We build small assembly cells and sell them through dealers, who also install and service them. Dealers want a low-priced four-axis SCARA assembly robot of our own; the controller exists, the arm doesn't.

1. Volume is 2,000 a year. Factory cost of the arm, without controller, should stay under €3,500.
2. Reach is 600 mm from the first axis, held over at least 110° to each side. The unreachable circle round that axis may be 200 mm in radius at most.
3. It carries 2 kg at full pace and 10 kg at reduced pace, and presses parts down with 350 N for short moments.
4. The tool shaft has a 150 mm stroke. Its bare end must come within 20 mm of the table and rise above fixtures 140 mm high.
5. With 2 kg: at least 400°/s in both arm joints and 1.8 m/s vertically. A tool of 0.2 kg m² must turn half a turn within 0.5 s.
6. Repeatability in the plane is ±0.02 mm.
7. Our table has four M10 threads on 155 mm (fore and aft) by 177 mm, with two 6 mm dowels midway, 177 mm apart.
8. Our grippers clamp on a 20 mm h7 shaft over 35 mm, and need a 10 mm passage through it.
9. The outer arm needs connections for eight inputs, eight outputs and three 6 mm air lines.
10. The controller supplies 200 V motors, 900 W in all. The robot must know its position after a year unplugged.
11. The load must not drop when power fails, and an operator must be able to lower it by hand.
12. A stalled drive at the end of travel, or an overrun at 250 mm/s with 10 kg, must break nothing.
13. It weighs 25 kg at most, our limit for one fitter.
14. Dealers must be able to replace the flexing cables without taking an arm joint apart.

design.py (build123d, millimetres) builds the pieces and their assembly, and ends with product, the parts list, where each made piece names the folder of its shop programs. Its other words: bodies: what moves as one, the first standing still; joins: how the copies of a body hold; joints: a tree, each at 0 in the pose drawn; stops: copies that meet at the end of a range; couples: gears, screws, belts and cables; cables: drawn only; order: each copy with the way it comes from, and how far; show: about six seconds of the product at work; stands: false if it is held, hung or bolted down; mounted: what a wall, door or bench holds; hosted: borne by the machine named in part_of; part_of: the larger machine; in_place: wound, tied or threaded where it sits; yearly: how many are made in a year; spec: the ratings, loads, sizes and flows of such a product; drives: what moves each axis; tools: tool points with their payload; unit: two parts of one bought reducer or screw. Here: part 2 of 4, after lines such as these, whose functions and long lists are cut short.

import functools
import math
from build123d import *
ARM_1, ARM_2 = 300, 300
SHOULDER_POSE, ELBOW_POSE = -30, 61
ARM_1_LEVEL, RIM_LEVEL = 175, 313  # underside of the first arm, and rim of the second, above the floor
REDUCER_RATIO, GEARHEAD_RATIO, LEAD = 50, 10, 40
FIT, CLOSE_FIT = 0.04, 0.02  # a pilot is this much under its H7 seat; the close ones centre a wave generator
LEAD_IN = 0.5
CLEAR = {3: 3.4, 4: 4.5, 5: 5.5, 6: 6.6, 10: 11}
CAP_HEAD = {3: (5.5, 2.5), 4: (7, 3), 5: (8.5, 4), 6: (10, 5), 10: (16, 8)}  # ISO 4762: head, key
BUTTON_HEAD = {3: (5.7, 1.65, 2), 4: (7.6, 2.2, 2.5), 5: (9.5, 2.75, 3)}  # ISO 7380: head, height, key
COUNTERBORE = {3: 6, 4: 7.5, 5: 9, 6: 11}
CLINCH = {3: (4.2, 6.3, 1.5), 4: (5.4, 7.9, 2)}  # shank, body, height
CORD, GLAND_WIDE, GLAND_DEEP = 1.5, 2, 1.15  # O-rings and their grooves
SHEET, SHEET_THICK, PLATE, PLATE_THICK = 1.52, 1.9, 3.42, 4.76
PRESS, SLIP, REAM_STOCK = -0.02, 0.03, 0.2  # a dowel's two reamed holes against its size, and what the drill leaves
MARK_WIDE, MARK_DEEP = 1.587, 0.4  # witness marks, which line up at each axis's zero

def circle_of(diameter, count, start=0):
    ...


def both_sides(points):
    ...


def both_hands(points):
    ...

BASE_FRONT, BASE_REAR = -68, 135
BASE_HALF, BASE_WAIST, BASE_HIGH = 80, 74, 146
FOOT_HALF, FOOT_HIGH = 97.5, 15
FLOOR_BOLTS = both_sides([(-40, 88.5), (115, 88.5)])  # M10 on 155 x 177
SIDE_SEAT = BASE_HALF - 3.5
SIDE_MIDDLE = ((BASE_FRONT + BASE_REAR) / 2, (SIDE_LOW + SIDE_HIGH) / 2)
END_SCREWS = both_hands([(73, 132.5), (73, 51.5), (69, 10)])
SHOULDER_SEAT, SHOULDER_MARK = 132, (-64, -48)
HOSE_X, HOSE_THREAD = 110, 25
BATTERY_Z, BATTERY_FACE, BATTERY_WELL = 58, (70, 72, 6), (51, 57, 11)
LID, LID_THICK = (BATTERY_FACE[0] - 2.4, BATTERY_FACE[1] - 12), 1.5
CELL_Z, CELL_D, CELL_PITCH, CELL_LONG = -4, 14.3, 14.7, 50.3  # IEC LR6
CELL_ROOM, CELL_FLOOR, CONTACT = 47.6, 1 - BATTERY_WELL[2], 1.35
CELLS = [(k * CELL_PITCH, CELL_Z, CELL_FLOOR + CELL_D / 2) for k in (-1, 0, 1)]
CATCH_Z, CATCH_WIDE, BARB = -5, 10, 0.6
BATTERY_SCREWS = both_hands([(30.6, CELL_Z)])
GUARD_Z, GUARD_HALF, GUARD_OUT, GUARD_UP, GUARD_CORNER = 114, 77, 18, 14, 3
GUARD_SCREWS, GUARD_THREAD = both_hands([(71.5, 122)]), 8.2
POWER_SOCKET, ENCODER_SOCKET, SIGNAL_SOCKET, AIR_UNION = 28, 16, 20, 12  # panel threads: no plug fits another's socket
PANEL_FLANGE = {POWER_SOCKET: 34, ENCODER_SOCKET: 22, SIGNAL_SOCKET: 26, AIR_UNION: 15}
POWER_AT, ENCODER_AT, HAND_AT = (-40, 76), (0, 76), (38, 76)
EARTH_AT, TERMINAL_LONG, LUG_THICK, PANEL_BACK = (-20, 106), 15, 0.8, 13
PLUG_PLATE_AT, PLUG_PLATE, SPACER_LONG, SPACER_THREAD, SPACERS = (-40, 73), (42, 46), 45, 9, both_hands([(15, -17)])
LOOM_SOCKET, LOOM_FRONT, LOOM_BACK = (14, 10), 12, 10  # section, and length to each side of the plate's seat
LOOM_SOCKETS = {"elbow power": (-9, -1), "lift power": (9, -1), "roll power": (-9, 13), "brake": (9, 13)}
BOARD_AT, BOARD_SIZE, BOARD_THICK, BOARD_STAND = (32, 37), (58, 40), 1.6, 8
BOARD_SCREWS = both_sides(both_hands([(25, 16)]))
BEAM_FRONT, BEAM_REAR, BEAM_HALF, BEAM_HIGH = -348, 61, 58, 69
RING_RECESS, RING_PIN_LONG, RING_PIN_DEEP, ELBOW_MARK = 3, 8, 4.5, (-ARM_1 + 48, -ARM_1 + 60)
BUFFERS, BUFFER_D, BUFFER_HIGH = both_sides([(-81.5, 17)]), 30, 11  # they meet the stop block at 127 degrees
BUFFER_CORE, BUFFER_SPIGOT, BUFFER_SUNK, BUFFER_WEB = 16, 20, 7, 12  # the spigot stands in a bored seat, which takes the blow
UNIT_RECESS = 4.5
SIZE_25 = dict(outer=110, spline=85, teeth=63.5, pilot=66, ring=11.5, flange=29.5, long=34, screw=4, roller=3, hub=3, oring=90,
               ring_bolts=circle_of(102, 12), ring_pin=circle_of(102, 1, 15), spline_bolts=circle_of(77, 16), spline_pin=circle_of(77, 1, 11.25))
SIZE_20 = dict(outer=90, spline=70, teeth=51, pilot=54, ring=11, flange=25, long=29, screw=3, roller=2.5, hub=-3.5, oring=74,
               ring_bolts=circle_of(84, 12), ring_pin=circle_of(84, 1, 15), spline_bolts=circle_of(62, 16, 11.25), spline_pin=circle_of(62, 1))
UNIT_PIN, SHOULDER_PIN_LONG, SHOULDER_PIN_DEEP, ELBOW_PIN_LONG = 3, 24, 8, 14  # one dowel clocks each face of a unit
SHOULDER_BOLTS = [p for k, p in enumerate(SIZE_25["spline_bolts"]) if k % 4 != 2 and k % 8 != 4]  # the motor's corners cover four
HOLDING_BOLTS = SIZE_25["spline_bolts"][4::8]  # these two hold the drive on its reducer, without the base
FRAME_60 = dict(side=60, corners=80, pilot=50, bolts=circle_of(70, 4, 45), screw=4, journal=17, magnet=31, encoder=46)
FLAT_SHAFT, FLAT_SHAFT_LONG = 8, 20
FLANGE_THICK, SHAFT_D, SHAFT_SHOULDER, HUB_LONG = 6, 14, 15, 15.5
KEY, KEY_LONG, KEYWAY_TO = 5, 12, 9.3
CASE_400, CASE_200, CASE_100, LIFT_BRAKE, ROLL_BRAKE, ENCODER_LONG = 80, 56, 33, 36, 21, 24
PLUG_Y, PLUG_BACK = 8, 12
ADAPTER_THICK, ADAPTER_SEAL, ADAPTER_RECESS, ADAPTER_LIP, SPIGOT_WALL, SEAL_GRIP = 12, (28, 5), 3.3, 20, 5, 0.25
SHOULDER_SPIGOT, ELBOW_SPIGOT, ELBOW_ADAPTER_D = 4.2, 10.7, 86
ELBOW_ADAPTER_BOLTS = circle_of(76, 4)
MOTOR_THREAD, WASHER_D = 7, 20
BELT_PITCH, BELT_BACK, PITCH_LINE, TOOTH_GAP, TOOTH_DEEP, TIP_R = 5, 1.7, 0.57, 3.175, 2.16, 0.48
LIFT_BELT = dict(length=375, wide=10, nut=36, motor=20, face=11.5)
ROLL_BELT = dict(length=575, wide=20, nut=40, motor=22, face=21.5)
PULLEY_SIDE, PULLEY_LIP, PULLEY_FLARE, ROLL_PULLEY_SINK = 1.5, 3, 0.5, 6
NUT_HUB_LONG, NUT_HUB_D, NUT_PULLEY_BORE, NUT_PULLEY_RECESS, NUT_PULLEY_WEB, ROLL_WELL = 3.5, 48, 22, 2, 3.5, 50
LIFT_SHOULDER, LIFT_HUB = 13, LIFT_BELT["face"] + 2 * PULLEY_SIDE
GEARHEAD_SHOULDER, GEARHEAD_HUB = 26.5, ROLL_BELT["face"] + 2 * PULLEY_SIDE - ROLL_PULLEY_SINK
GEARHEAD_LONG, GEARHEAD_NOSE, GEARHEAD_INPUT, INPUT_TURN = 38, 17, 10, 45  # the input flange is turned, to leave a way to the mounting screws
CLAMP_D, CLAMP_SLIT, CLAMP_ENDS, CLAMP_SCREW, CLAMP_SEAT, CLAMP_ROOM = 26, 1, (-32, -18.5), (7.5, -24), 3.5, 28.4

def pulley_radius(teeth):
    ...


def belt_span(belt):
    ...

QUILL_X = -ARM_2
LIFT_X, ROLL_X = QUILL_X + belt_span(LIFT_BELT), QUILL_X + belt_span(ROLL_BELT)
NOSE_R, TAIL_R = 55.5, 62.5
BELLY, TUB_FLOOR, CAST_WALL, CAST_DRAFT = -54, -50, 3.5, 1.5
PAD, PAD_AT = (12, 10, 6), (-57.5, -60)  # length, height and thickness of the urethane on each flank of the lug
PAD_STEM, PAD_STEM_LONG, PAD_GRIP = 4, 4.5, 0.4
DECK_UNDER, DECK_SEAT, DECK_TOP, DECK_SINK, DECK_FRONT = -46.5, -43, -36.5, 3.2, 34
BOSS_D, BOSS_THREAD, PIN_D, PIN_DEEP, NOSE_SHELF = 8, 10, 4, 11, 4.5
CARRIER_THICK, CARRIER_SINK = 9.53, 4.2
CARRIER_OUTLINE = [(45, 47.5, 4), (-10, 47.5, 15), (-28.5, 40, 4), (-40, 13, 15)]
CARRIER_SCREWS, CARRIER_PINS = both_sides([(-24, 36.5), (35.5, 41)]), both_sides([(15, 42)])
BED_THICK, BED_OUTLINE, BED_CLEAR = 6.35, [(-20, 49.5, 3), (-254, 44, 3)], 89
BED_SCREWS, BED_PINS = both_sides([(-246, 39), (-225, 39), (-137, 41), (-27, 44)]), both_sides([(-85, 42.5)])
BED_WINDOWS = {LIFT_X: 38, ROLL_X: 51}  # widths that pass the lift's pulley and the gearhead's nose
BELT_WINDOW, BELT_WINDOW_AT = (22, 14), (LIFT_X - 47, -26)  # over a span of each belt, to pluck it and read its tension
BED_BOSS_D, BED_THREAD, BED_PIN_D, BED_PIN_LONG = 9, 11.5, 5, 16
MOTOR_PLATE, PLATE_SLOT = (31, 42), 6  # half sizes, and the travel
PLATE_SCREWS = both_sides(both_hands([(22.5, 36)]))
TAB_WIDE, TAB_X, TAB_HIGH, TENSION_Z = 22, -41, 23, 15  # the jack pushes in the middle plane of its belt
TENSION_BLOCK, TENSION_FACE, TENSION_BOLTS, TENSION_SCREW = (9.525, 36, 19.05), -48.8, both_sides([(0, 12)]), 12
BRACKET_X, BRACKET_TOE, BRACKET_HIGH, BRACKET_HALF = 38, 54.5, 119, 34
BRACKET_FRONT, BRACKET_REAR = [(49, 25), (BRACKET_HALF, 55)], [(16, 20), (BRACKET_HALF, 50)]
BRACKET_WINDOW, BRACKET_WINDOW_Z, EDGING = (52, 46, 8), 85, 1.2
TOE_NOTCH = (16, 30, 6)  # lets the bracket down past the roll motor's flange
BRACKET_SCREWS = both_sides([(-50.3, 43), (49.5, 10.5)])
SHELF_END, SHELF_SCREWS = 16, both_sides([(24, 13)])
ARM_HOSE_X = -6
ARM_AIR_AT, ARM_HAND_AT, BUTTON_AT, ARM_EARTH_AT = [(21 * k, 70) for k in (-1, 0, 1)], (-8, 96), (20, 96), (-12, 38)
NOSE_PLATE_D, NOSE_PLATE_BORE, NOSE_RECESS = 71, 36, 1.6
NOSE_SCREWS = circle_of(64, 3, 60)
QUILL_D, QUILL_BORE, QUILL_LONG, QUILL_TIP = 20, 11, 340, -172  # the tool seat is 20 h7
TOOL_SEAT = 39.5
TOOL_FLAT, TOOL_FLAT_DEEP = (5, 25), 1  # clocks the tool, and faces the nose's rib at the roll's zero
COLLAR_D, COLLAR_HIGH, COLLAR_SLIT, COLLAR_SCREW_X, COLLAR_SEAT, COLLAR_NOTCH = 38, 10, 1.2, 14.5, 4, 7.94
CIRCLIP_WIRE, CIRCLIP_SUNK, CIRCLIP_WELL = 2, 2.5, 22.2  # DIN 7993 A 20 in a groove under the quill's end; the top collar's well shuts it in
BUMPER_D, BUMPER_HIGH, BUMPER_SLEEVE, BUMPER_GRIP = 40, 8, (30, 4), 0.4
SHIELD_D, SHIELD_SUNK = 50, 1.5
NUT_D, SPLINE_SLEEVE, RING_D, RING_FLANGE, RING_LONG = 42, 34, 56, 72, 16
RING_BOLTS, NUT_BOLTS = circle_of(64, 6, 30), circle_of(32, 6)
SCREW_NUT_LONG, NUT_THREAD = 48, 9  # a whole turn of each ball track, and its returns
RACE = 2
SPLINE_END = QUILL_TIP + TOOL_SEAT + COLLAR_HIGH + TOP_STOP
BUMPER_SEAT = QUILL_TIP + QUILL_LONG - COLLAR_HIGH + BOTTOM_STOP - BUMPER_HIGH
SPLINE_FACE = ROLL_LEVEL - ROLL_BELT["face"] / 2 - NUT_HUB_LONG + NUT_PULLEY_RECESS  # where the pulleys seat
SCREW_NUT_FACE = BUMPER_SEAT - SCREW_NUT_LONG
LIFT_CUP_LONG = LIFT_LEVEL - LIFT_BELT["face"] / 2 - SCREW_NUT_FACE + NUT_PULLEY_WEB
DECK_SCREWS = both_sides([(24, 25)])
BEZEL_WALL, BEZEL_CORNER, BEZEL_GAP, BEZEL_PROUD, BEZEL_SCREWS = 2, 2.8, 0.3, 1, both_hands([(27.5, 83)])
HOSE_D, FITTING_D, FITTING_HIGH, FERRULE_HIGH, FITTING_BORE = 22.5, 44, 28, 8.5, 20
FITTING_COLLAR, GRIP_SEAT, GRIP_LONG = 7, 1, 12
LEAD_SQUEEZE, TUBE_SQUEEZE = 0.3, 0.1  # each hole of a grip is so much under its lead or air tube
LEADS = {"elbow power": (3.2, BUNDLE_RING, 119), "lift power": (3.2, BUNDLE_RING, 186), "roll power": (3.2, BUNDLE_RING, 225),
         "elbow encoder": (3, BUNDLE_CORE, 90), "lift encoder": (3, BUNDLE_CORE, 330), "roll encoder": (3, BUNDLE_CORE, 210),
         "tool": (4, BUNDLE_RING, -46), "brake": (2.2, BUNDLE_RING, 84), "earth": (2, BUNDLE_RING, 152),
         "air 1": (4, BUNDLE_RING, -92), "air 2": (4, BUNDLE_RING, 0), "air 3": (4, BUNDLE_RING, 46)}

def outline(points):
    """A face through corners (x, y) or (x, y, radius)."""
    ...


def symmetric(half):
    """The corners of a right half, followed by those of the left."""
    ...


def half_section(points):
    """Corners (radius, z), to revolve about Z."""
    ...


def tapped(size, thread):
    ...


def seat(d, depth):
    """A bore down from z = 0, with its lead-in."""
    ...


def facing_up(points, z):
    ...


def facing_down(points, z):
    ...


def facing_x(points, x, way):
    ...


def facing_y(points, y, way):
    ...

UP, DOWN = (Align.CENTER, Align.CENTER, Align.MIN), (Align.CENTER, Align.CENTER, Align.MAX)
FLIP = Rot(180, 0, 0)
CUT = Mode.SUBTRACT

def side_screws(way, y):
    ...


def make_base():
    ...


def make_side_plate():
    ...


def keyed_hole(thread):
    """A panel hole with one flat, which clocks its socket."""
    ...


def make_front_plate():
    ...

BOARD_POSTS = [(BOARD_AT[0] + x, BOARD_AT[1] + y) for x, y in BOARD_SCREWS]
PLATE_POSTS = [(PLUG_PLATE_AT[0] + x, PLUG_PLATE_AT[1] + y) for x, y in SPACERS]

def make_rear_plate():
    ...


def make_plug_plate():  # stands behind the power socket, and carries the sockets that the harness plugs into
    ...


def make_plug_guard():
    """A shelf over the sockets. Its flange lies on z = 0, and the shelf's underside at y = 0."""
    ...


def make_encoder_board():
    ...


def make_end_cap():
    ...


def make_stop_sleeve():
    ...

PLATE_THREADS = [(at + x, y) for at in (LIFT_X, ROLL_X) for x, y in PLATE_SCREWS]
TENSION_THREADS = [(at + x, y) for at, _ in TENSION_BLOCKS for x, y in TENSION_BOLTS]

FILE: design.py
# ================================================================ made pieces of the drives
def adapter_section(outer, spigot, long):
    """Motor recess and seal bore inside; outside, a spigot with an O-ring that centres it in the circular spline."""
    face, top, r, c = ADAPTER_THICK, ADAPTER_THICK + long, (spigot - CLOSE_FIT) / 2, LEAD_IN
    motor, seal, lip, well = FRAME_60["pilot"] / 2, ADAPTER_SEAL[0] / 2, ADAPTER_LIP / 2, spigot / 2 - SPIGOT_WALL
    groove, land = spigot / 2 - GLAND_DEEP, top - 1.4
    return [(motor + c, 0), (outer / 2 - c, 0), (outer / 2, c), (outer / 2, face - c), (outer / 2 - c, face), (r, face),
            (r, land - GLAND_WIDE), (groove, land - GLAND_WIDE), (groove, land), (r, land), (r, top - c), (r - c, top), (well, top), (well, face),
            (seal + c, face), (seal, face - c), (seal, face - ADAPTER_SEAL[1]), (lip, face - ADAPTER_SEAL[1]), (lip, ADAPTER_RECESS), (motor, ADAPTER_RECESS), (motor, c)]


SHOULDER_ADAPTER = (SIZE_25["spline"] - FIT, SIZE_25["pilot"], SHOULDER_SPIGOT)
ELBOW_ADAPTER = (ELBOW_ADAPTER_D, SIZE_20["pilot"], ELBOW_SPIGOT)


# An adapter is centred by its spigot alone: the circular spline's dowel stands clear in it, as the screws do.
SHOULDER_HOLES = SHOULDER_BOLTS + HOLDING_BOLTS + SIZE_25["spline_pin"]
ELBOW_HOLES = ELBOW_ADAPTER_BOLTS + SIZE_20["spline_pin"]


def adapter(sizes, holes):
    with BuildPart() as flange:
        revolve(half_section(adapter_section(*sizes)), Axis.Z)
        with Locations(holes):
            Cylinder(CLEAR[4] / 2, ADAPTER_THICK, align=UP, mode=CUT)
        with Locations(facing_down(FRAME_60["bolts"], 0)):
            add(tapped(4, MOTOR_THREAD), mode=CUT)
    return flange.part


def make_shoulder_adapter():
    return adapter(SHOULDER_ADAPTER, SHOULDER_HOLES)


def make_elbow_adapter():
    return adapter(ELBOW_ADAPTER, ELBOW_HOLES)


def groove_centres(teeth):
    return circle_of(2 * (pulley_radius(teeth) - TOOTH_DEEP) + TOOTH_GAP, teeth)


def toothed(teeth):
    """The outline of an HTD 5M pulley: round grooves, which open to the rim through the tips' radius."""
    with BuildSketch() as wheel:
        Circle(pulley_radius(teeth))
        with Locations(groove_centres(teeth)):
            Circle(TOOTH_GAP / 2, mode=CUT)
        fillet([v for v in wheel.vertices() if math.hypot(v.X, v.Y) > pulley_radius(teeth) - 0.01], TIP_R)
    return wheel.sketch


# Belt, length of the hub, depth of the recess in its end, and diameter of the well between the teeth.
# The lift's pulley is a cup round the screw nut's lower end, and hangs in the well of the roll's.
LIFT_NUT_PULLEY = (LIFT_BELT, LIFT_CUP_LONG, 0, NUT_D)
ROLL_NUT_PULLEY = (ROLL_BELT, NUT_HUB_LONG, NUT_PULLEY_RECESS, ROLL_WELL)


def nut_pulley(belt, hub_long, recess, well):
    hub, rim, long, c = NUT_HUB_D / 2, pulley_radius(belt["nut"]), hub_long + belt["face"], LEAD_IN
    with BuildPart() as pulley:
        extrude(toothed(belt["nut"]), long)
        section = [(0, 0), (hub - c, 0), (hub, c), (hub, hub_long), (rim + c, hub_long), (rim + c, long - 2 * c), (rim - c, long), (0, long)]
        revolve(half_section(section), Axis.Z, mode=Mode.INTERSECT)
        with Locations((0, 0, long)):
            add(seat(well, long - recess - NUT_PULLEY_WEB), mode=CUT)
        if recess:
            with Locations(FLIP):
                add(seat(NUT_D, recess), mode=CUT)
        Hole(NUT_PULLEY_BORE / 2)
        with Locations(NUT_BOLTS):
            Hole(CLEAR[4] / 2)
    return pulley.part


def make_lift_nut_pulley():
    return nut_pulley(*LIFT_NUT_PULLEY)


def make_roll_nut_pulley():
    return nut_pulley(*ROLL_NUT_PULLEY)


def washer_blank():
    with BuildSketch() as blank:
        Circle(WASHER_D / 2)
        Circle(CLEAR[4] / 2, mode=CUT)
    return blank.sketch


def make_end_washer():
    """Clamps a hub against its shaft's shoulder."""
    with BuildPart() as washer:
        extrude(washer_blank(), PLATE)
    return washer.part


def both_flanks(half):
    """A face through the corners of its left flank, and those of its right."""
    return outline(half + [(x, -y, r) for x, y, r in reversed(half)])


def make_nut_carrier():
    with BuildPart() as carrier:
        extrude(both_flanks(CARRIER_OUTLINE), CARRIER_THICK)
        with Locations((0, 0, CARRIER_THICK)):
            add(seat(RING_D, CARRIER_THICK), mode=CUT)
            with Locations(RING_BOLTS):
                Hole(4 / 2)
            with Locations(CARRIER_PINS):
                Hole((PIN_D + SLIP) / 2)
            with Locations(CARRIER_SCREWS):
                CounterBoreHole(CLEAR[4] / 2, COUNTERBORE[4] / 2, CARRIER_SINK)
    return carrier.part


def bed_blank():
    with BuildSketch() as blank:
        add(both_flanks(BED_OUTLINE))
        Circle(BED_CLEAR / 2, mode=CUT)
        fillet(blank.vertices(Select.LAST), 2)
        for x, wide in BED_WINDOWS.items():
            with Locations((x, 0)):
                SlotCenterToCenter(PLATE_SLOT, wide, mode=CUT)
        with Locations(BELT_WINDOW_AT):
            SlotOverall(*BELT_WINDOW, mode=CUT)
    return blank.sketch


BED_THREADS = {4: PLATE_THREADS + [at for at in BRACKET_SCREWS if at[0] < 0], 5: TENSION_THREADS}


def make_bed_plate():
    with BuildPart() as bed:
        extrude(bed_blank(), BED_THICK)
        for d, places in (*BED_THREADS.items(), (CLEAR[5], BED_SCREWS), (BED_PIN_D + SLIP, BED_PINS)):
            with Locations(places):
                Hole(d / 2)
    return bed.part


def make_tension_block():
    """The flat face that a motor plate's jack screw pushes on."""
    with BuildPart() as block:
        Box(*TENSION_BLOCK, align=UP)
        with Locations(TENSION_BOLTS):
            Hole(CLEAR[5] / 2)
    return block.part


def motor_plate_blank(tab_end):
    """The flat, with the tension tab reaching to x = tab_end."""
    (x, y), tab = MOTOR_PLATE, TAB_WIDE / 2
    with BuildSketch() as blank:
        add(both_flanks([(x, y, 3), (-x, y, 3), (-x, tab, 0), (tab_end, tab, 0)]))
        Circle(FRAME_60["pilot"] / 2 + 0.15, mode=CUT)
        with Locations(PLATE_SCREWS):
            SlotCenterToCenter(PLATE_SLOT, CLEAR[4], mode=CUT)
    return blank.sketch


def make_motor_plate():
    t = PLATE_THICK
    with BuildPart() as plate:
        extrude(motor_plate_blank(TAB_X + t), t)
        back, root = TAB_X - t, -MOTOR_PLATE[0]
        tab = [(root, 0), (root, t), (TAB_X, t, t), (TAB_X, TAB_HIGH), (back, TAB_HIGH), (back, 0, 2 * t)]
        extrude(Plane.XZ * outline(tab), TAB_WIDE / 2, both=True)
        with Locations(FRAME_60["bolts"]):
            Cylinder(4 / 2, t, align=UP, mode=CUT)
        with Locations(facing_x([(0, TENSION_Z)], TAB_X, 1)):
            Cylinder(4 / 2, t, align=DOWN, mode=CUT)
    return plate.part


def z_bracket(way, top, reach, flank):
    """A foot that points outward, an upright leg, and a shelf that turns in as far as reach."""
    t, x = SHEET_THICK, BRACKET_X
    section = [(BRACKET_TOE, 0), (x - t, 0, 2 * t), (x - t, top - t, t), (reach, top - t), (reach, top), (x, top, 2 * t), (x, t, t), (BRACKET_TOE, t)]
    with BuildPart() as bracket:
        extrude(Plane.XZ * outline([(way * u, *rest) for u, *rest in section]), TAIL_R, both=True)
        extrude(Plane.YZ * outline(symmetric([(flank[0][0], 0), *flank, (BRACKET_HALF, top)])), BRACKET_TOE, both=True, mode=Mode.INTERSECT)
        with Locations([at for at in BRACKET_SCREWS if at[0] * way > 0]):
            Cylinder(CLEAR[4] / 2, t, align=UP, mode=CUT)
    return bracket.part


BRACKET = (-1, BRACKET_HIGH, 2 * SHEET_THICK - BRACKET_X, BRACKET_FRONT)
BRACKET_HOLES = [(HOSE_THREAD + 0.4, [(ARM_HOSE_X, 0)]), (CLEAR[3], DECK_SCREWS), (CLEAR[4], SHELF_SCREWS)]
PANEL = (1, BRACKET_HIGH - SHEET_THICK, SHELF_END, BRACKET_REAR)
PANEL_HOLES = [(CLINCH[3][0], DECK_SCREWS), (CLINCH[4][0], SHELF_SCREWS)]
PANEL_SOCKETS = [(SIGNAL_SOCKET, [ARM_HAND_AT]), (AIR_UNION, [*ARM_AIR_AT, BUTTON_AT])]


def make_harness_bracket():
    """With the tool panel it bridges the elbow motor, and takes the hose's pull."""
    with BuildPart() as bracket:
        add(z_bracket(*BRACKET))
        with BuildSketch(Plane.YZ.offset(-BRACKET_X)):
            with Locations((0, BRACKET_WINDOW_Z)):
                RectangleRounded(*BRACKET_WINDOW)
            with Locations(ARM_EARTH_AT):
                Circle(4 / 2)
        extrude(amount=SHEET_THICK, mode=CUT)
        with BuildSketch():
            with Locations((-BRACKET_TOE, 0)):
                RectangleRounded(*TOE_NOTCH)
        extrude(amount=SHEET_THICK, mode=CUT)
        for d, places in BRACKET_HOLES:
            with Locations(facing_up(places, BRACKET_HIGH)):
                Hole(d / 2, SHEET_THICK)
    return bracket.part


def make_tool_panel():
    with BuildPart() as panel:
        add(z_bracket(*PANEL))
        with BuildSketch(Plane.YZ.offset(BRACKET_X)):
            for thread, places in PANEL_SOCKETS:
                with Locations(places):
                    add(keyed_hole(thread))
            with Locations(BEZEL_SCREWS):
                Circle(CLINCH[3][0] / 2)
        extrude(amount=-SHEET_THICK, mode=CUT)
        for d, places in PANEL_HOLES:
            with Locations(facing_up(places, BRACKET_HIGH - SHEET_THICK)):
                Hole(d / 2, SHEET_THICK)
    return panel.part


def nose_blank():
    with BuildSketch() as blank:
        Circle(NOSE_PLATE_D / 2)
        Circle(NOSE_PLATE_BORE / 2, mode=CUT)
        with Locations(NOSE_SCREWS):
            Circle(CLEAR[3] / 2, mode=CUT)
    return blank.sketch


def make_nose_plate():
    with BuildPart() as plate:
        extrude(nose_blank(), SHEET)
    return plate.part


def collar_bore(top):
    """From the upper face down. The top collar's well ends in a 45 degree seat, which bears on the quill's circlip."""
    bore, well, c = QUILL_D / 2, CIRCLIP_WELL / 2, LEAD_IN
    foot = COLLAR_HIGH - CIRCLIP_SUNK - CIRCLIP_WIRE / 2 * math.sqrt(2)
    mouth = [(well + c, COLLAR_HIGH), (well, COLLAR_HIGH - c), (well, foot + well - bore), (bore, foot)] if top else [(bore + c, COLLAR_HIGH), (bore, COLLAR_HIGH - c)]
    return mouth + [(bore, c), (bore + c, 0)]


COLLAR_SCREW = facing_y([(COLLAR_SCREW_X, COLLAR_HIGH / 2)], COLLAR_SEAT, 1)[0]


def clamp_collar(top):
    rim, c = COLLAR_D / 2, LEAD_IN
    with BuildPart() as collar:
        revolve(half_section([(rim - c, 0), (rim, c), (rim, COLLAR_HIGH - c), (rim - c, COLLAR_HIGH), *collar_bore(top)]), Axis.Z)
        Box(COLLAR_D, COLLAR_SLIT, COLLAR_HIGH, align=(Align.MIN, Align.CENTER, Align.MIN), mode=CUT)
        with Locations(COLLAR_SCREW):
            Cylinder(COLLAR_NOTCH / 2, COLLAR_D, align=UP, mode=CUT)
            Box(COLLAR_D, COLLAR_NOTCH, COLLAR_D, align=(Align.MAX, Align.CENTER, Align.MIN), mode=CUT)
            Cylinder(CLEAR[4] / 2, COLLAR_SEAT, align=DOWN, mode=CUT)
            Cylinder(4 / 2, COLLAR_D, align=DOWN, mode=CUT)
    return collar.part


def make_stop_collar():
    return clamp_collar(top=False)


def make_top_collar():
    """With the circlip it keeps the quill in the nuts, however the bumper may turn it."""
    return clamp_collar(top=True)


# ================================================================ bought units
def turned(points):
    with BuildPart() as piece:
        revolve(half_section(points), Axis.Z)
    return piece.part


def keyway():
    with BuildSketch() as slot:
        Rectangle(KEYWAY_TO, KEY, align=(Align.MIN, Align.CENTER))
    return slot.sketch


def roller_level(unit):
    return (unit["ring"] + unit["flange"]) / 2


def make_circular_spline(unit):
    r, v, z, top = unit["spline"] / 2, unit["roller"], roller_level(unit), unit["flange"] - 1
    pilot, teeth, c = unit["pilot"] / 2, unit["teeth"] / 2, LEAD_IN
    with BuildPart() as spline:
        revolve(half_section([(pilot + c, 0), (r - FIT / 2 - c, 0), (r - FIT / 2, c), (r - FIT / 2, z - v), (r - v, z), (r - FIT / 2, z + v), (r - FIT / 2, top), (pilot, top),
                              (pilot, 15), (teeth, 15), (teeth, UNIT_RECESS), (pilot, UNIT_RECESS), (pilot, c)]), Axis.Z)
        with Locations(unit["spline_bolts"]):
            Cylinder(unit["screw"] / 2, 9.5, align=UP, mode=CUT)
        with Locations(unit["spline_pin"]):
            Cylinder((UNIT_PIN + SLIP) / 2, 5, align=UP, mode=CUT)
    return spline.part


def make_crossed_rollers(unit):
    r, v, z = unit["spline"] / 2, unit["roller"], roller_level(unit)
    return turned([(r - v, z), (r, z - v), (r + v, z), (r, z + v)])


def make_outer_ring(unit):
    r, v, z, out, c = unit["spline"] / 2 + 0.04, unit["roller"], roller_level(unit), unit["outer"] / 2, LEAD_IN
    with BuildPart() as ring:
        revolve(half_section([(r, unit["ring"]), (out - c, unit["ring"]), (out, unit["ring"] + c), (out, unit["flange"]), (r, unit["flange"]), (r, z + v), (r + v, z), (r, z - v)]), Axis.Z)
        with Locations(unit["ring_bolts"]):
            Hole(CLEAR[unit["screw"]] / 2)
        with Locations((-out, 0, unit["ring"])):
            Box(2 * MARK_DEEP, MARK_WIDE, 4, align=UP, mode=CUT)
    return ring.part


def make_flexspline(unit):
    tube, flange, out, long = unit["teeth"] / 2 - 0.05, unit["spline"] / 2 + 1, (unit["outer"] - FIT) / 2, unit["long"]
    skin, web = 0.6, long - 1.2
    with BuildPart() as hat:
        revolve(half_section([(tube - skin, UNIT_RECESS + 0.3), (tube, UNIT_RECESS + 0.3), (tube, web - skin, 0.5), (flange, web - skin), (flange, unit["flange"]), (out, unit["flange"]),
                              (out, long - 0.3), (out - 0.3, long), (flange, long), (flange, web), (tube - skin, web, 1.1)]), Axis.Z)
        with Locations(unit["ring_bolts"]):
            Hole(CLEAR[unit["screw"]] / 2)
        with Locations(unit["ring_pin"]):
            Hole((UNIT_PIN + SLIP) / 2)
    return hat.part


def make_wave_generator(unit):
    rim, start, bore = unit["teeth"] / 2 - 0.7, unit["hub"], SHAFT_D / 2
    low, high = UNIT_RECESS + 0.5, min(start + HUB_LONG, 14)
    with BuildPart() as cam:
        revolve(half_section([(rim - 1.5, low), (rim, low), (rim, high), (rim - 1.5, high), (rim - 1.5, high - 1), (rim - 5, high - 1), (rim - 5, high), (bore, high), (bore, low),
                              (rim - 5, low), (rim - 5, low + 1), (rim - 1.5, low + 1)]), Axis.Z)
        revolve(half_section([(bore + LEAD_IN, start), (12, start), (12, start + HUB_LONG), (bore, start + HUB_LONG), (bore, start + LEAD_IN)]), Axis.Z)
        extrude(Pos(0, 0, start) * keyway(), HUB_LONG, mode=CUT)
    return cam.part


def motor_flange(hole=CLEAR[4]):
    with BuildSketch() as flange:
        Rectangle(FRAME_60["side"], FRAME_60["side"])
        Circle(FRAME_60["corners"] / 2, mode=Mode.INTERSECT)
        with Locations(FRAME_60["bolts"]):
            Circle(hole / 2, mode=CUT)
    return flange.sketch


def motor_body():
    with BuildSketch() as body:
        RegularPolygon(FRAME_60["side"] / 2, 8, major_radius=False, rotation=22.5)
    return body.sketch


def make_motor_stator(long, shaft=FRAME_60["journal"]):
    """The mounting face lies at z = 0, and the shaft points to +z."""
    pilot, journal, room = (FRAME_60["pilot"] - CLOSE_FIT) / 2, shaft / 2 + 0.03, FRAME_60["magnet"] / 2 + 0.5
    with BuildPart() as stator:
        extrude(motor_flange(), -FLANGE_THICK)
        extrude(motor_body(), -long)
        revolve(half_section([(0, 0), (pilot, 0), (pilot, 2.5), (pilot - LEAD_IN, 3), (0, 3)]), Axis.Z)
        revolve(half_section([(0, 3), (journal, 3), (journal, -10), (room, -10), (room, 10 - long), (4.03, 10 - long), (4.03, -long), (0, -long)]), Axis.Z, mode=CUT)
    return stator.part


def shaft_end(shoulder, hub):
    """A keyed 14 mm end with a tapped centre."""
    r, tip = SHAFT_D / 2 - 0.01, shoulder + hub - 0.5
    with BuildPart() as end:
        revolve(half_section([(0, shoulder), (r, shoulder), (r, tip - LEAD_IN), (r - LEAD_IN, tip), (0, tip)]), Axis.Z)
        with Locations(key_place(shoulder, hub)):
            add(make_key(), mode=CUT)
        with Locations((0, 0, tip)):
            Cylinder(4 / 2, 11, align=DOWN, mode=CUT)
    return end.part


def key_place(shoulder, hub):
    return Pos(SHAFT_D / 2 - 3, 0, shoulder + hub / 2 - 0.5)


@functools.cache
def make_key():
    with BuildPart() as key:
        with BuildSketch(Plane.YZ):
            SlotOverall(KEY_LONG, KEY, rotation=90)
        extrude(amount=KEY)
    return key.part


def make_motor_rotor(long, brake=0, shoulder=SHAFT_SHOULDER, hub=HUB_LONG, shaft=FRAME_60["journal"]):
    """Without a hub, the shaft is plain and ends at the shoulder."""
    journal, pack, tail = shaft / 2, FRAME_60["magnet"] / 2, -long - brake - 10
    with BuildPart() as rotor:
        revolve(half_section([(0, shoulder), (journal, shoulder), (journal, -10.05), (pack, -10.05), (pack, 10.05 - long), (4, 10.05 - long), (4, tail), (0, tail)]), Axis.Z)
        if hub:
            add(shaft_end(shoulder, hub))
    return rotor.part


def make_motor_encoder():
    """The cap behind the motor, with the keyed sockets for power and encoder."""
    with BuildPart() as cap:
        Cylinder(FRAME_60["encoder"] / 2, ENCODER_LONG, align=DOWN)
        fillet(cap.edges().filter_by(GeomType.CIRCLE).sort_by(Axis.Z)[0], 3)
        with Locations(facing_up(both_sides([(FRAME_60["side"] / 2 - 8, PLUG_Y)]), -PLUG_BACK)):
            Box(16, 11, 14)
        Cylinder(4.5, 12, align=DOWN, mode=CUT)
    return cap.part


def make_motor_brake(long):
    with BuildPart() as brake:
        extrude(motor_body(), -long)
        chamfer(brake.edges().filter_by(Plane.XY), 0.8)
        with Locations((FRAME_60["side"] / 2, 0, -long / 2)):
            Box(8, 10, 10)
        Hole(4.1)
    return brake.part


def make_motor_pulley(belt, sink=0):
    """A catalogue pulley with two flared flanges and a keyed bore; sink: a well for the end washer."""
    bore, rim, long, c = SHAFT_D / 2, pulley_radius(belt["motor"]), belt["face"] + 2 * PULLEY_SIDE, LEAD_IN
    flange = [(0, 0), (rim + PULLEY_LIP, 0), (rim + PULLEY_LIP, PULLEY_SIDE - PULLEY_FLARE), (rim + 0.2, PULLEY_SIDE), (0, PULLEY_SIDE)]
    with BuildPart() as pulley:
        extrude(toothed(belt["motor"]), long)
        revolve(half_section(flange), Axis.Z)
        revolve(half_section([(r, long - z) for r, z in flange]), Axis.Z)
        revolve(half_section([(0, 0), (bore + c, 0), (bore, c), (bore, long), (0, long)]), Axis.Z, mode=CUT)
        extrude(keyway(), long, mode=CUT)
        if sink:
            with Locations((0, 0, long)):
                Cylinder(WASHER_D / 2 + 0.5, sink, align=DOWN, mode=CUT)
    return pulley.part


INPUT_SCREW = facing_y([CLAMP_SCREW], CLAMP_SEAT, 1)[0]

def make_gearhead_case():
    nose, back, journal, pilot = (FRAME_60["pilot"] - FIT) / 2, -GEARHEAD_LONG, FRAME_60["journal"] / 2 + 0.03, FRAME_60["pilot"] / 2
    with BuildPart() as case:
        extrude(motor_flange(), -FLANGE_THICK)
        revolve(half_section([(0, GEARHEAD_NOSE), (nose - 1, GEARHEAD_NOSE), (nose, GEARHEAD_NOSE - 1), (nose, 0), (26, 0), (26, back + GEARHEAD_INPUT), (0, back + GEARHEAD_INPUT)]), Axis.Z)
        extrude(Pos(0, 0, back) * Rot(0, 0, -INPUT_TURN) * motor_flange(4), GEARHEAD_INPUT)
        revolve(half_section([(0, GEARHEAD_NOSE), (journal, GEARHEAD_NOSE), (journal, -2), (19, -2), (19, -12), (9.05, -12), (9.05, -13), (CLAMP_ROOM / 2, -13), (CLAMP_ROOM / 2, back + 3.2),
                              (pilot, back + 3.2), (pilot, back), (0, back)]), Axis.Z, mode=CUT)
        with Locations(INPUT_SCREW):
            Cylinder(COUNTERBORE[4] / 2, 30, align=UP, mode=CUT)
    return case.part


def make_gearhead_output():
    with BuildPart() as carrier:
        revolve(half_section([(0, GEARHEAD_SHOULDER), (FRAME_60["journal"] / 2, GEARHEAD_SHOULDER), (FRAME_60["journal"] / 2, -2.05), (18, -2.05), (18, -11.95), (3.1, -11.95), (3.1, -4), (0, -4)]), Axis.Z)
        add(shaft_end(GEARHEAD_SHOULDER, GEARHEAD_HUB))
    return carrier.part


def make_gearhead_input():
    """The sun and its clamp hub, which is slit along one side and half across."""
    bore, hub, (mouth, root), floor = FLAT_SHAFT / 2, CLAMP_D / 2, CLAMP_ENDS, FLAT_SHAFT_LONG + 1 - GEARHEAD_LONG
    with BuildPart() as sun:
        revolve(half_section([(0, -4.5), (3, -4.5), (3, -12.5), (9, -12.5), (9, -14), (hub, -14), (hub, mouth), (bore + LEAD_IN, mouth), (bore, mouth + LEAD_IN), (bore, floor), (0, floor)]), Axis.Z)
        with Locations((0, 0, mouth)):
            Box(hub, CLAMP_SLIT, root - mouth, align=(Align.MIN, Align.CENTER, Align.MIN), mode=CUT)
        with Locations((0, 0, root)):
            Box(hub, CLAMP_D, CLAMP_SLIT, align=(Align.MIN, Align.CENTER, Align.MIN), mode=CUT)
        with Locations(INPUT_SCREW):
            Cylinder(COUNTERBORE[4] / 2, hub, align=UP, mode=CUT)
            Cylinder(CLEAR[4] / 2, CLAMP_SEAT, align=DOWN, mode=CUT)
            Cylinder(4 / 2, CLAMP_D, align=DOWN, mode=CUT)
    return sun.part


def make_shaft_seal():
    out, high, lip = (ADAPTER_SEAL[0] + SEAL_GRIP) / 2, ADAPTER_SEAL[1], FRAME_60["journal"] / 2
    return turned([(out, 0), (out, high), (out - 1.2, high), (out - 1.2, 1.2), (lip + 1.8, 1.2), (lip + 1.3, high - 0.5), (lip - 0.15, high - 1.5), (lip + 0.6, 0)])


def make_o_ring(bore):
    with BuildPart() as ring:
        Torus((bore + CORD) / 2, CORD / 2)
    return ring.part


def make_belt(sizes):
    span, big, small = belt_span(sizes), pulley_radius(sizes["nut"]), pulley_radius(sizes["motor"])
    lean = math.asin((big - small) / span)
    with BuildPart() as belt:
        for grow, mode in ((BELT_BACK, Mode.ADD), (0, CUT)):
            a, b = ((x + (r + grow) * math.sin(lean), (r + grow) * math.cos(lean)) for x, r in ((0, big), (span, small)))
            with BuildSketch():
                with BuildLine():
                    ThreePointArc(a, (-big - grow, 0), (a[0], -a[1]))
                    Line((a[0], -a[1]), (b[0], -b[1]))
                    ThreePointArc((b[0], -b[1]), (span + small + grow, 0), b)
                    Line(b, a)
                make_face()
            extrude(amount=sizes["wide"] / 2, both=True, mode=mode)
    return belt.part


def make_quill():
    """A hollow shaft with a two-start ball track and four spline tracks. All run out at the top, which enters the nuts first."""
    r, ball, start = QUILL_D / 2, 1.6, TOOL_SEAT + 2
    turns = (QUILL_LONG + 2 * ball - start) / LEAD
    with BuildPart() as track:
        with BuildLine():
            helix = Helix(LEAD, LEAD * turns / 8, r + 0.5)
        with BuildSketch(Plane(helix @ 0, z_dir=helix % 0)):
            Circle(ball)
        sweep(is_frenet=True)
    with BuildPart() as quill:
        revolve(half_section([(QUILL_BORE / 2, 0), (r - 0.6, 0), (r - 0.01, 0.6), (r - 0.01, QUILL_LONG - 0.6), (r - 0.6, QUILL_LONG), (QUILL_BORE / 2, QUILL_LONG)]), Axis.Z)
        for k in range(8):
            with Locations([Pos(0, 0, start + LEAD * turns * k / 8) * Rot(0, 0, 360 * turns * k / 8 + turn) for turn in (80, 260)]):
                add(track.part, mode=CUT)
        with Locations(facing_up(circle_of(QUILL_D + 1.4, 4, 37), start)):
            Cylinder(1.2, QUILL_LONG, align=UP, mode=CUT)
        with Locations((0, r, TOOL_FLAT[0])):
            Box(QUILL_D, 2 * TOOL_FLAT_DEEP, TOOL_FLAT[1] - TOOL_FLAT[0], align=UP, mode=CUT)
        with Locations((0, 0, QUILL_LONG - CIRCLIP_SUNK)):
            Torus(r, CIRCLIP_WIRE / 2 + 0.02, mode=CUT)
    return quill.part


def make_quill_circlip():
    with BuildPart() as ring:
        Torus(QUILL_D / 2, CIRCLIP_WIRE / 2)
        Box(QUILL_D, 3, 2 * CIRCLIP_WIRE, align=(Align.MAX, Align.CENTER, Align.CENTER), mode=CUT)
    return ring.part


def make_nut_bearing():
    """The flanged outer ring that a quill nut turns in. Its flange seats at z = 0."""
    bore, r, out, race = NUT_D / 2 + 0.02, (RING_D - FIT) / 2, RING_FLANGE / 2, -RING_LONG / 4
    with BuildPart() as ring:
        revolve(half_section([(bore, -RING_LONG), (r - LEAD_IN, -RING_LONG), (r, LEAD_IN - RING_LONG), (r, 0), (out, 0), (out, FLANGE_THICK), (bore, FLANGE_THICK),
                              (bore, race + 3 * RACE), (bore + RACE, race + 2 * RACE), (bore + RACE, race - 2 * RACE), (bore, race - 3 * RACE)]), Axis.Z)
        with Locations(RING_BOLTS):
            Hole(CLEAR[4] / 2)
        with Locations(facing_up([(0, 0)], FLANGE_THICK) + facing_down([(0, 0)], -RING_LONG)):
            Cylinder(SHIELD_D / 2, SHIELD_SUNK, align=DOWN, mode=CUT)
    return ring.part


def quill_nut(low, high, face, sleeve=None):
    """A nut from low to high about its bearing's seat, tapped in the face that carries the pulley."""
    bore, r, race = QUILL_D / 2 + 0.01, (NUT_D - FIT) / 2, -RING_LONG / 4
    end = [(sleeve / 2 - 0.8, low), (sleeve / 2, low + 0.8), (sleeve / 2, 1 - RING_LONG), (r, 1 - RING_LONG)] if sleeve else [(r - 0.3, low), (r, low + 0.3)]
    with BuildPart() as nut:
        revolve(half_section([(bore, low), *end, (r, race - 3 * RACE), (r + RACE, race - 2 * RACE), (r + RACE, race + 2 * RACE), (r, race + 3 * RACE),
                              (r, high - 0.3), (r - 0.3, high), (bore, high)]), Axis.Z)
        with Locations(facing_up(NUT_BOLTS, face)):
            Cylinder(4 / 2, 2 * NUT_THREAD, mode=CUT)
    return nut.part


def make_spline_nut():
    return quill_nut(SPLINE_END - BELLY, SPLINE_FACE - BELLY, SPLINE_FACE - BELLY, SPLINE_SLEEVE)


def make_screw_nut():
    low, high, (sleeve, long) = SCREW_NUT_FACE - CARRIER_THICK, BUMPER_SEAT - CARRIER_THICK, BUMPER_SLEEVE
    with BuildPart() as nut:
        add(quill_nut(low, high, low))
        revolve(half_section([(QUILL_D / 2 + 0.01, high), (sleeve / 2, high), (sleeve / 2, high + long - LEAD_IN), (sleeve / 2 - LEAD_IN, high + long), (QUILL_D / 2 + 0.01, high + long)]), Axis.Z)
    return nut.part


def make_lift_bumper():
    """It grips the screw nut's sleeve, and takes a falling quill's top collar."""
    bore = (BUMPER_SLEEVE[0] - BUMPER_GRIP) / 2
    return turned([(bore, 0), (BUMPER_D / 2, 0), (BUMPER_D / 2, BUMPER_HIGH, 1), (bore, BUMPER_HIGH)])


def make_buffer_core():
    r, spigot, hole, sink, foot = BUFFER_CORE / 2, (BUFFER_SPIGOT - FIT) / 2, CLEAR[6] / 2, COUNTERBORE[6] / 2, -BUFFER_SUNK
    return turned([(hole, foot), (spigot - LEAD_IN, foot), (spigot, foot + LEAD_IN), (spigot, 0), (r, 0), (r, BUFFER_HIGH), (sink, BUFFER_HIGH), (sink, foot + BUFFER_WEB), (hole, foot + BUFFER_WEB)])


def make_buffer():
    return turned([(BUFFER_CORE / 2, 0), (BUFFER_D / 2, 0), (BUFFER_D / 2, BUFFER_HIGH, 0.6), (BUFFER_CORE / 2, BUFFER_HIGH)])


def make_stop_pad():
    """Its stem is pushed into the lug."""
    with BuildPart() as pad:
        with BuildSketch():
            RectangleRounded(*PAD[:2], 1)
        extrude(amount=PAD[2])
        fillet(pad.edges().group_by(Axis.Z)[-1], 0.5)
        stem = (PAD_STEM + PAD_GRIP) / 2
        revolve(half_section([(0, 0), (stem, 0), (stem, 1 - PAD_STEM_LONG), (stem - 0.6, -PAD_STEM_LONG), (0, -PAD_STEM_LONG)]), Axis.Z)
    return pad.part


def make_hose_fitting():
    r, bore, collar, grip = FITTING_D / 2, FITTING_BORE / 2, FITTING_COLLAR, 21
    with BuildPart() as fitting:
        revolve(half_section([(bore, -10), (HOSE_THREAD / 2, -10), (HOSE_THREAD / 2, 0), (r, 0), (r, collar - 0.6), (r - 2, collar), (r - 0.4, collar + 0.6), (r - 0.4, grip), (r - 1.6, grip + 1),
                              (r - 2, FITTING_HIGH, 5), (HOSE_D / 2 + 1.1, FITTING_HIGH), (HOSE_D / 2 + 1.1, GRIP_SEAT), (bore, GRIP_SEAT)]), Axis.Z)
        with BuildSketch():
            with PolarLocations(r + 0.5, 8, start_angle=22.5):
                RectangleRounded(4.4, 7.5, 1.5)
        extrude(amount=grip + 1, mode=CUT)
    return fitting.part


def make_hose_ferrule():
    r, foot, top = HOSE_D / 2, GRIP_SEAT + GRIP_LONG, FITTING_HIGH + FERRULE_HIGH
    return turned([(r + 0.1, foot), (r + 1.1, foot), (r + 1.1, top - 1), (r + 1.5, top - 1), (r + 1.5, top), (r + 0.1, top)])


def lead_place(name):
    _, radius, angle = LEADS[name]
    return circle_of(2 * radius, 1, angle)[0]


def make_lead_grip():  # each lead has a tight hole of its own, and the fitting's nut squeezes the rubber on, so that only the run in the hose twists
    with BuildPart() as grip:
        Cylinder(HOSE_D / 2 + 1.1, GRIP_LONG)
        for name, (d, _, _) in LEADS.items():
            with Locations(lead_place(name)):
                Hole((d - (TUBE_SQUEEZE if name.startswith("air") else LEAD_SQUEEZE)) / 2)
    return grip.part


def make_window_edging():
    wide, high, corner = BRACKET_WINDOW
    with BuildPart() as edging:
        for grow, half, mode in ((1.5, SHEET_THICK / 2 + EDGING, Mode.ADD), (2, SHEET_THICK / 2, CUT), (0, SHEET_THICK / 2, Mode.ADD), (-EDGING, 2 * SHEET_THICK, CUT)):
            with BuildSketch():
                RectangleRounded(wide + 2 * grow, high + 2 * grow, corner + grow)
            extrude(amount=half, both=True, mode=mode)
    return edging.part


def make_hex_nut(thread, flats, high):
    with BuildPart() as nut:
        with BuildSketch():
            RegularPolygon(flats / 2, 6, major_radius=False)
            Circle(thread / 2, mode=CUT)
        extrude(amount=high)
    return nut.part


def panel_part(thread, front):
    """A barrel with a flat, which a nut holds in a panel at z = 0; front: its half section outside, down to the flange."""
    flange = PANEL_FLANGE[thread] / 2
    with BuildPart() as part:
        revolve(half_section([*front, (flange, front[-1][1]), (flange, 0), (thread / 2, 0), (thread / 2, -PANEL_BACK), (0, -PANEL_BACK)]), Axis.Z)
        with Locations((0, thread - 1, 0)):
            Box(thread, thread, PANEL_BACK, align=DOWN, mode=CUT)
    return part.part


def make_socket(thread, poles, through=False):
    """through: its back is a second keyed socket, for a plug of the harness."""
    r, barrel, pins = thread / 2, 7.5, circle_of(thread - 9, poles * 2 // 3) + circle_of((thread - 9) / 2, poles // 3)
    with BuildPart() as socket:
        add(panel_part(thread, [(0, 2.5)]))
        revolve(half_section([(0, 0), (r - 1, 0), (r - 1, barrel), (0, barrel)]), Axis.Z)
        for mouth in [Pos(0, 0, barrel), Pos(0, 0, -PANEL_BACK) * FLIP][: 1 + through]:
            with Locations(mouth):
                Cylinder(r - 2.5, barrel, align=DOWN, mode=CUT)
                with Locations(facing_up(pins, -barrel)):
                    Cylinder(0.5, barrel - 2, align=UP)
                with Locations((0, r - 2.6)):
                    Box(2, 1.2, barrel, align=DOWN)
    return socket.part


def make_loom_socket(name):
    """Its shoulders seat behind the plate, and two barbed arms catch in front. Each lead's has its key in another place."""
    (wide, high), body, key = LOOM_SOCKET, LOOM_SOCKET[1], 2 * list(LOOM_SOCKETS).index(name) - 3
    with BuildPart() as socket:
        with Locations((0, 0, -LOOM_BACK)):
            Box(body, high, LOOM_BACK + LOOM_FRONT, align=UP)
            Box(wide, high / 2, 1.5, align=UP)
        Box(body, high + 3, 1.5, align=DOWN)
        wall, hook = wide / 2 + 0.15, SHEET + 0.05
        arm = [(wall - 1, -LOOM_BACK), (wall, -LOOM_BACK), (wall, hook), (wall + BARB, hook), (wall, hook + 2.6), (wall - 1, hook + 2.6)]
        for side in (-1, 1):
            extrude(Plane.XZ * outline([(side * x, z) for x, z in arm]), high / 4, both=True)
        with Locations((0, 0, LOOM_FRONT)):
            Box(body - 2, high - 2, 8, align=DOWN, mode=CUT)
            with Locations((key, high / 2 - 1.5)):
                Box(1.2, 1, 8, align=DOWN)
    return socket.part


def make_air_union():
    with BuildPart() as union:
        add(panel_part(AIR_UNION, [(0, 10), (5.5, 10), (5.5, 9), (4, 9), (4, 7.5), (6, 7.5), (6, 4)]))
        Hole(4 / 2)
        with Locations((0, 0, 10)):
            Cylinder(6 / 2, 12, align=DOWN, mode=CUT)
    return union.part


def make_brake_button():
    with BuildPart() as button:
        add(panel_part(AIR_UNION, [(0, 6), (4.5, 6, 1), (4.5, 3)]))
        with Locations((0, 0, -PANEL_BACK)):
            Box(8, 4.5, 6, align=UP, mode=CUT)
    return button.part


def make_earth_lug():
    with BuildPart() as lug:
        with BuildSketch():
            Circle(4)
            Rectangle(4, TERMINAL_LONG, align=(Align.CENTER, Align.MIN))
            Circle(4.3 / 2, mode=CUT)
        extrude(amount=LUG_THICK)
        with Locations((0, TERMINAL_LONG - 3, 2)):
            Box(4, 6, 4)
    return lug.part


def make_battery_box():
    wide, high, proud = BATTERY_FACE
    with BuildPart() as box:
        with BuildSketch():
            RectangleRounded(wide, high, 1.5)
        extrude(amount=proud)
        with Locations((0, CELL_Z)):
            Box(*BATTERY_WELL, align=DOWN)
        with Locations((0, CELL_Z, CELL_FLOOR)):
            Box(CELL_ROOM, CELL_LONG + 2 * CONTACT, proud - CELL_FLOOR, align=UP, mode=CUT)
        with Locations([Pos(x, y + way * (CELL_LONG / 2 + CONTACT), z) * Rot(90 * way, 0, 0) for x, y, z in CELLS for way in (-1, 1)]):
            Cone(4, 2, CONTACT, align=UP)
        with Locations(facing_up(both_hands([(CELL_ROOM / 2, CELL_Z - 16), (CELL_ROOM / 2, CELL_Z + 16)]), CELL_FLOOR)):
            Box(3.4, 8, 10, align=UP)
        with Locations((0, CELL_Z, CATCH_Z)):
            Box(wide, CATCH_WIDE + 1, 3, align=DOWN, mode=CUT)
        with Locations((0, CELL_Z, proud)):
            Box(*LID, LID_THICK, align=DOWN, mode=CUT)
        with Locations((0, high / 2 - 5, proud)):
            Box(14, 3.5, 2.5, align=DOWN, mode=CUT)
        with Locations(facing_up(BATTERY_SCREWS, proud)):
            CounterBoreHole(CLEAR[3] / 2, COUNTERBORE[3] / 2 + 0.1, proud - 2)
    return box.part


def make_battery_lid():
    with BuildPart() as lid:
        Box(LID[0] - 0.6, LID[1] - 0.6, LID_THICK, align=UP)
        with Locations((0, LID[1] / 2 - 3, LID_THICK)):
            Box(14, 3, 1, align=DOWN, mode=CUT)
        wall, hook = CELL_ROOM / 2 - 0.05, CATCH_Z - BATTERY_FACE[2] + LID_THICK - 0.05
        leg = [(wall - 1, 0), (wall, 0), (wall, hook), (wall + BARB, hook - BARB), (wall, hook - 2.6), (wall - 1, hook - 2.6)]
        for side in (-1, 1):
            extrude(Plane.XZ * outline([(side * x, z) for x, z in leg]), CATCH_WIDE / 2, both=True)
    return lid.part


def make_cell():
    r, can, pip = CELL_D / 2, CELL_LONG - 1.2, 2.55
    return turned([(0, 0), (r - 0.4, 0), (r, 0.5), (r, can - 0.5), (r - 0.4, can), (pip, can), (pip, CELL_LONG), (0, CELL_LONG)])


# ================================================================ standard fasteners
def socket_screw(size, long, head, key, key_deep):
    """head: its half section, from the axis at the top round to the shank."""
    tip = 0.12 * size
    with BuildPart() as screw:
        revolve(half_section([*head, (size / 2, tip - long), (size / 2 - tip, -long), (0, -long)]), Axis.Z)
        with BuildSketch(Plane.XY.offset(head[0][1])):
            RegularPolygon(key / 2, 6, major_radius=False)
        extrude(amount=-key_deep, mode=CUT)
    return screw.part


@functools.cache
def make_cap_screw(size, long):
    d, key = CAP_HEAD[size]
    return socket_screw(size, long, [(0, size), (d / 2 - size / 11, size), (d / 2, 0.9 * size), (d / 2, 0), (size / 2, 0)], key, 0.55 * size)


@functools.cache
def make_button_screw(size, long):
    d, high, key = BUTTON_HEAD[size]
    return socket_screw(size, long, [(0, high), (0.33 * d, high, 0.35 * size), (d / 2, 0.3 * high), (d / 2, 0), (size / 2, 0)], key, 0.6 * high)


def make_floor_bolt():
    return make_cap_screw(10, FOOT_HIGH)


def make_sunk_screw(size, long):
    return socket_screw(size, long, [(0, 0), (1.12 * size, 0), (size / 2, -0.62 * size)], 2.5, 1.8)


def make_hex_screw(size, long, flats, high):
    with BuildPart() as screw:
        with BuildSketch():
            RegularPolygon(flats / 2, 6, major_radius=False)
        extrude(amount=high)
        Cylinder(size / 2, long, align=DOWN)
        chamfer(screw.edges().sort_by(Axis.Z)[0], 0.12 * size)
    return screw.part


def make_washer(d, thick):
    return turned([(2.15, 0), (d / 2, 0), (d / 2, thick), (2.15, thick)])


def make_dowel(d, long):
    c = d / 10
    return turned([(0, 0), (d / 2 - c, 0), (d / 2, c), (d / 2, long - c), (d / 2 - c, long), (0, long)])


def make_clinch_nut(size):
    shank, body, high = CLINCH[size]
    return turned([(size / 2, -0.9), (shank / 2, -0.9), (shank / 2, 0), (body / 2, 0), (body / 2, high), (size / 2, high)])


def make_standoff():
    return turned([(1.5, 0), (CLINCH[3][0] / 2, 0), (CLINCH[3][0] / 2, BOARD_STAND), (1.5, BOARD_STAND)])


def make_spacer():
    with BuildPart() as spacer:
        with BuildSketch():
            RegularPolygon(7 / 2, 6, major_radius=False)
        extrude(amount=SPACER_LONG)
        with Locations((0, 0, 0), (0, 0, SPACER_LONG)):
            Cylinder(4 / 2, 2 * SPACER_THREAD, mode=CUT)
    return spacer.part


def make_stud():
    return turned([(0, 0), (2, 0), (2, 9.5), (1.5, 10), (0, 10)])


# ================================================================ where things stand
FIRST = Rot(0, 0, SHOULDER_POSE) * Pos(0, 0, ARM_1_LEVEL)
SECOND = Rot(0, 0, SHOULDER_POSE) * Pos(-ARM_1, 0, RIM_LEVEL) * Rot(0, 0, ELBOW_POSE)
NOSE = SECOND * Pos(QUILL_X, 0, 0)
FRONT, REAR = facing_x([(0, 0)], BASE_FRONT, -1)[0], facing_x([(0, 0)], BASE_REAR, 1)[0]
FRONT_FACE, REAR_FACE = BASE_FRONT - SHEET, BASE_REAR + SHEET
BOARD = facing_x([BOARD_AT], REAR_FACE - BOARD_STAND, -1)[0]
PLUG_SEAT = facing_x([PLUG_PLATE_AT], BASE_REAR - SPACER_LONG, -1)[0]
BATTERY = facing_x([(0, BATTERY_Z)], FRONT_FACE, -1)[0]
SHOULDER_MOTOR = Pos(0, 0, SHOULDER_SEAT)
SHOULDER_UNIT = Pos(0, 0, SHOULDER_SEAT + ADAPTER_THICK)
SHOULDER_RING = SHOULDER_UNIT * Rot(0, 0, SHOULDER_POSE)
ELBOW_MOTOR = SECOND * Pos(0, 0, DECK_TOP + ADAPTER_THICK) * Rot(0, 0, 90) * FLIP
ELBOW_UNIT = SECOND * Pos(0, 0, DECK_SEAT) * Rot(0, 0, 90) * FLIP
ELBOW_RING = FIRST * Pos(-ARM_1, 0, BEAM_HIGH - RING_RECESS + SIZE_20["long"]) * FLIP
LIFT_PLATE, ROLL_PLATE = SECOND * Pos(LIFT_X, 0, 0), SECOND * Pos(ROLL_X, 0, 0)
LIFT_MOTOR, GEARHEAD = LIFT_PLATE * Pos(0, 0, PLATE_THICK) * FLIP, ROLL_PLATE * Pos(0, 0, PLATE_THICK) * FLIP
ROLL_MOTOR = GEARHEAD * Pos(0, 0, -GEARHEAD_LONG) * Rot(0, 0, -INPUT_TURN)
SHAFTS = [(SHOULDER_MOTOR, SHAFT_SHOULDER, HUB_LONG), (ELBOW_MOTOR, SHAFT_SHOULDER, HUB_LONG), (LIFT_MOTOR, LIFT_SHOULDER, LIFT_HUB), (GEARHEAD, GEARHEAD_SHOULDER, GEARHEAD_HUB)]
TABS = [plate * facing_x([(0, TENSION_Z)], TAB_X, 1)[0] for plate in (LIFT_PLATE, ROLL_PLATE)]
ROLL_PULLEY = NOSE * Pos(0, 0, SPLINE_FACE - NUT_PULLEY_RECESS)
LIFT_PULLEY = NOSE * Pos(0, 0, SCREW_NUT_FACE - NUT_PULLEY_WEB)
NUT_BEARINGS = [NOSE * Pos(0, 0, BELLY), NOSE * Pos(0, 0, CARRIER_THICK)]
QUILL = NOSE * Pos(0, 0, QUILL_TIP)
COLLARS = [QUILL * Pos(0, 0, z) * Rot(0, 0, 45) for z in (TOOL_SEAT, QUILL_LONG - COLLAR_HIGH)]
FITTINGS = [Pos(HOSE_X, 0, BASE_HIGH), SECOND * Pos(ARM_HOSE_X, 0, BRACKET_HIGH)]
HOSE_RUN = Vector(*tuple(FITTINGS[1].position - FITTINGS[0].position)[:2])
ALONG, ACROSS, ABOVE = HOSE_RUN.normalized(), Vector(0, 0, 1).cross(HOSE_RUN.normalized()), Vector(0, 0, 1)
ARM_REAR = (SECOND * Pos(1, 0, 0)).position - SECOND.position
# The bundle turns over in the hose's arch, and the base's grip with it.
GRIPS = [Pos(0, 0, GRIP_SEAT + GRIP_LONG / 2) * place for place in (Location(Plane(FITTINGS[0].position, ARM_REAR - 2 * ARM_REAR.dot(ALONG) * ALONG, -ABOVE)), FITTINGS[1])]
CAPS = [FIRST * facing_x([(0, 0)], x, way)[0] for x, way in ((BEAM_FRONT, -1), (BEAM_REAR, 1))]
EARTHS = [facing_x([EARTH_AT], BASE_REAR, -1)[0], SECOND * facing_x([ARM_EARTH_AT], -BRACKET_X, -1)[0]]
ON_THE_LUGS = [stud * Pos(0, 0, count * LUG_THICK) for stud, count in zip(EARTHS, (2, 1))]
SHEETS = [SHEET, SHEET_THICK]  # the rear plate, and the sheets in the second arm


def on(place, spots):
    return [place * spot for spot in spots]


def panels(on_base, on_arm, nuts=False):
    """Places on the base's rear plate and on the tool panel; for nuts, behind them."""
    faces = facing_x(on_base, REAR_FACE, 1), on(SECOND, facing_x(on_arm, BRACKET_X, 1))
    return [face * Pos(0, 0, -t) * FLIP if nuts else face for row, t in zip(faces, SHEETS) for face in row]


if __name__ == "__main__":
    side_plate, end_cap, sleeve, buffer = make_side_plate(), make_end_cap(), make_stop_sleeve(), make_buffer()
    motor_plate, end_washer, nut_bearing, lead_grip, plain_nut = make_motor_plate(), make_end_washer(), make_nut_bearing(), make_lead_grip(), make_hex_nut(4, 7, 3.2)
    fitting, ferrule, seal, encoder, lug = make_hose_fitting(), make_hose_ferrule(), make_shaft_seal(), make_motor_encoder(), make_earth_lug()
    socket, socket_nut, union, small_nut = make_socket(SIGNAL_SOCKET, 18, True), make_hex_nut(SIGNAL_SOCKET, 24, 3), make_air_union(), make_hex_nut(AIR_UNION, 15, 4)
    sunk_screw, cell, stop_pad, tension_block = make_sunk_screw(4, 10), make_cell(), make_stop_pad(), make_tension_block()
    assembly = Compound(children=[
        Location() * make_base(),  # Base-1
        *[p * make_floor_bolt() for p in facing_up(FLOOR_BOLTS, FOOT_HIGH)],  # Floor bolt
        *[facing_y([SIDE_MIDDLE], way * SIDE_SEAT, way)[0] * side_plate for way in (-1, 1)],  # Side plate
        *[p * sunk_screw for way in (-1, 1) for p in side_screws(way, SIDE_SEAT + PLATE - 0.02)],  # Side screw
        FRONT * make_front_plate(),  # Front plate-1
        REAR * make_rear_plate(),  # Rear plate-1
        *[p * make_button_screw(4, 10) for p in facing_x(END_SCREWS, FRONT_FACE, -1) + facing_x(END_SCREWS, REAR_FACE, 1)],  # End screw
        facing_x([(0, GUARD_Z)], REAR_FACE, 1)[0] * make_plug_guard(),  # Plug guard-1
        *[p * make_cap_screw(4, 10) for p in facing_x(GUARD_SCREWS, REAR_FACE + SHEET, 1)],  # Guard screw
        *[p * make_standoff() for p in facing_x(BOARD_POSTS, REAR_FACE, -1)],  # Standoff
        BOARD * make_encoder_board(),  # Encoder board-1
        *[p * make_cap_screw(3, 6) for p in on(BOARD, facing_up(BOARD_SCREWS, BOARD_THICK))],  # Board screw
        panels([POWER_AT], [])[0] * make_socket(POWER_SOCKET, 18),  # Power socket-1
        panels([POWER_AT], [], True)[0] * make_hex_nut(POWER_SOCKET, 32, 3),  # Power socket nut-1
        *[p * make_spacer() for p in facing_x(PLATE_POSTS, BASE_REAR, -1)],  # Spacer
        PLUG_SEAT * make_plug_plate(),  # Plug plate-1
        *[p * make_button_screw(4, 8) for p in facing_x(PLATE_POSTS, REAR_FACE, 1) + on(PLUG_SEAT, facing_up(SPACERS, SHEET))],  # Spacer screw
        PLUG_SEAT * Pos(*LOOM_SOCKETS["elbow power"]) * make_loom_socket("elbow power"),  # Elbow power socket-1
        PLUG_SEAT * Pos(*LOOM_SOCKETS["lift power"]) * make_loom_socket("lift power"),  # Lift power socket-1
        PLUG_SEAT * Pos(*LOOM_SOCKETS["roll power"]) * make_loom_socket("roll power"),  # Roll power socket-1
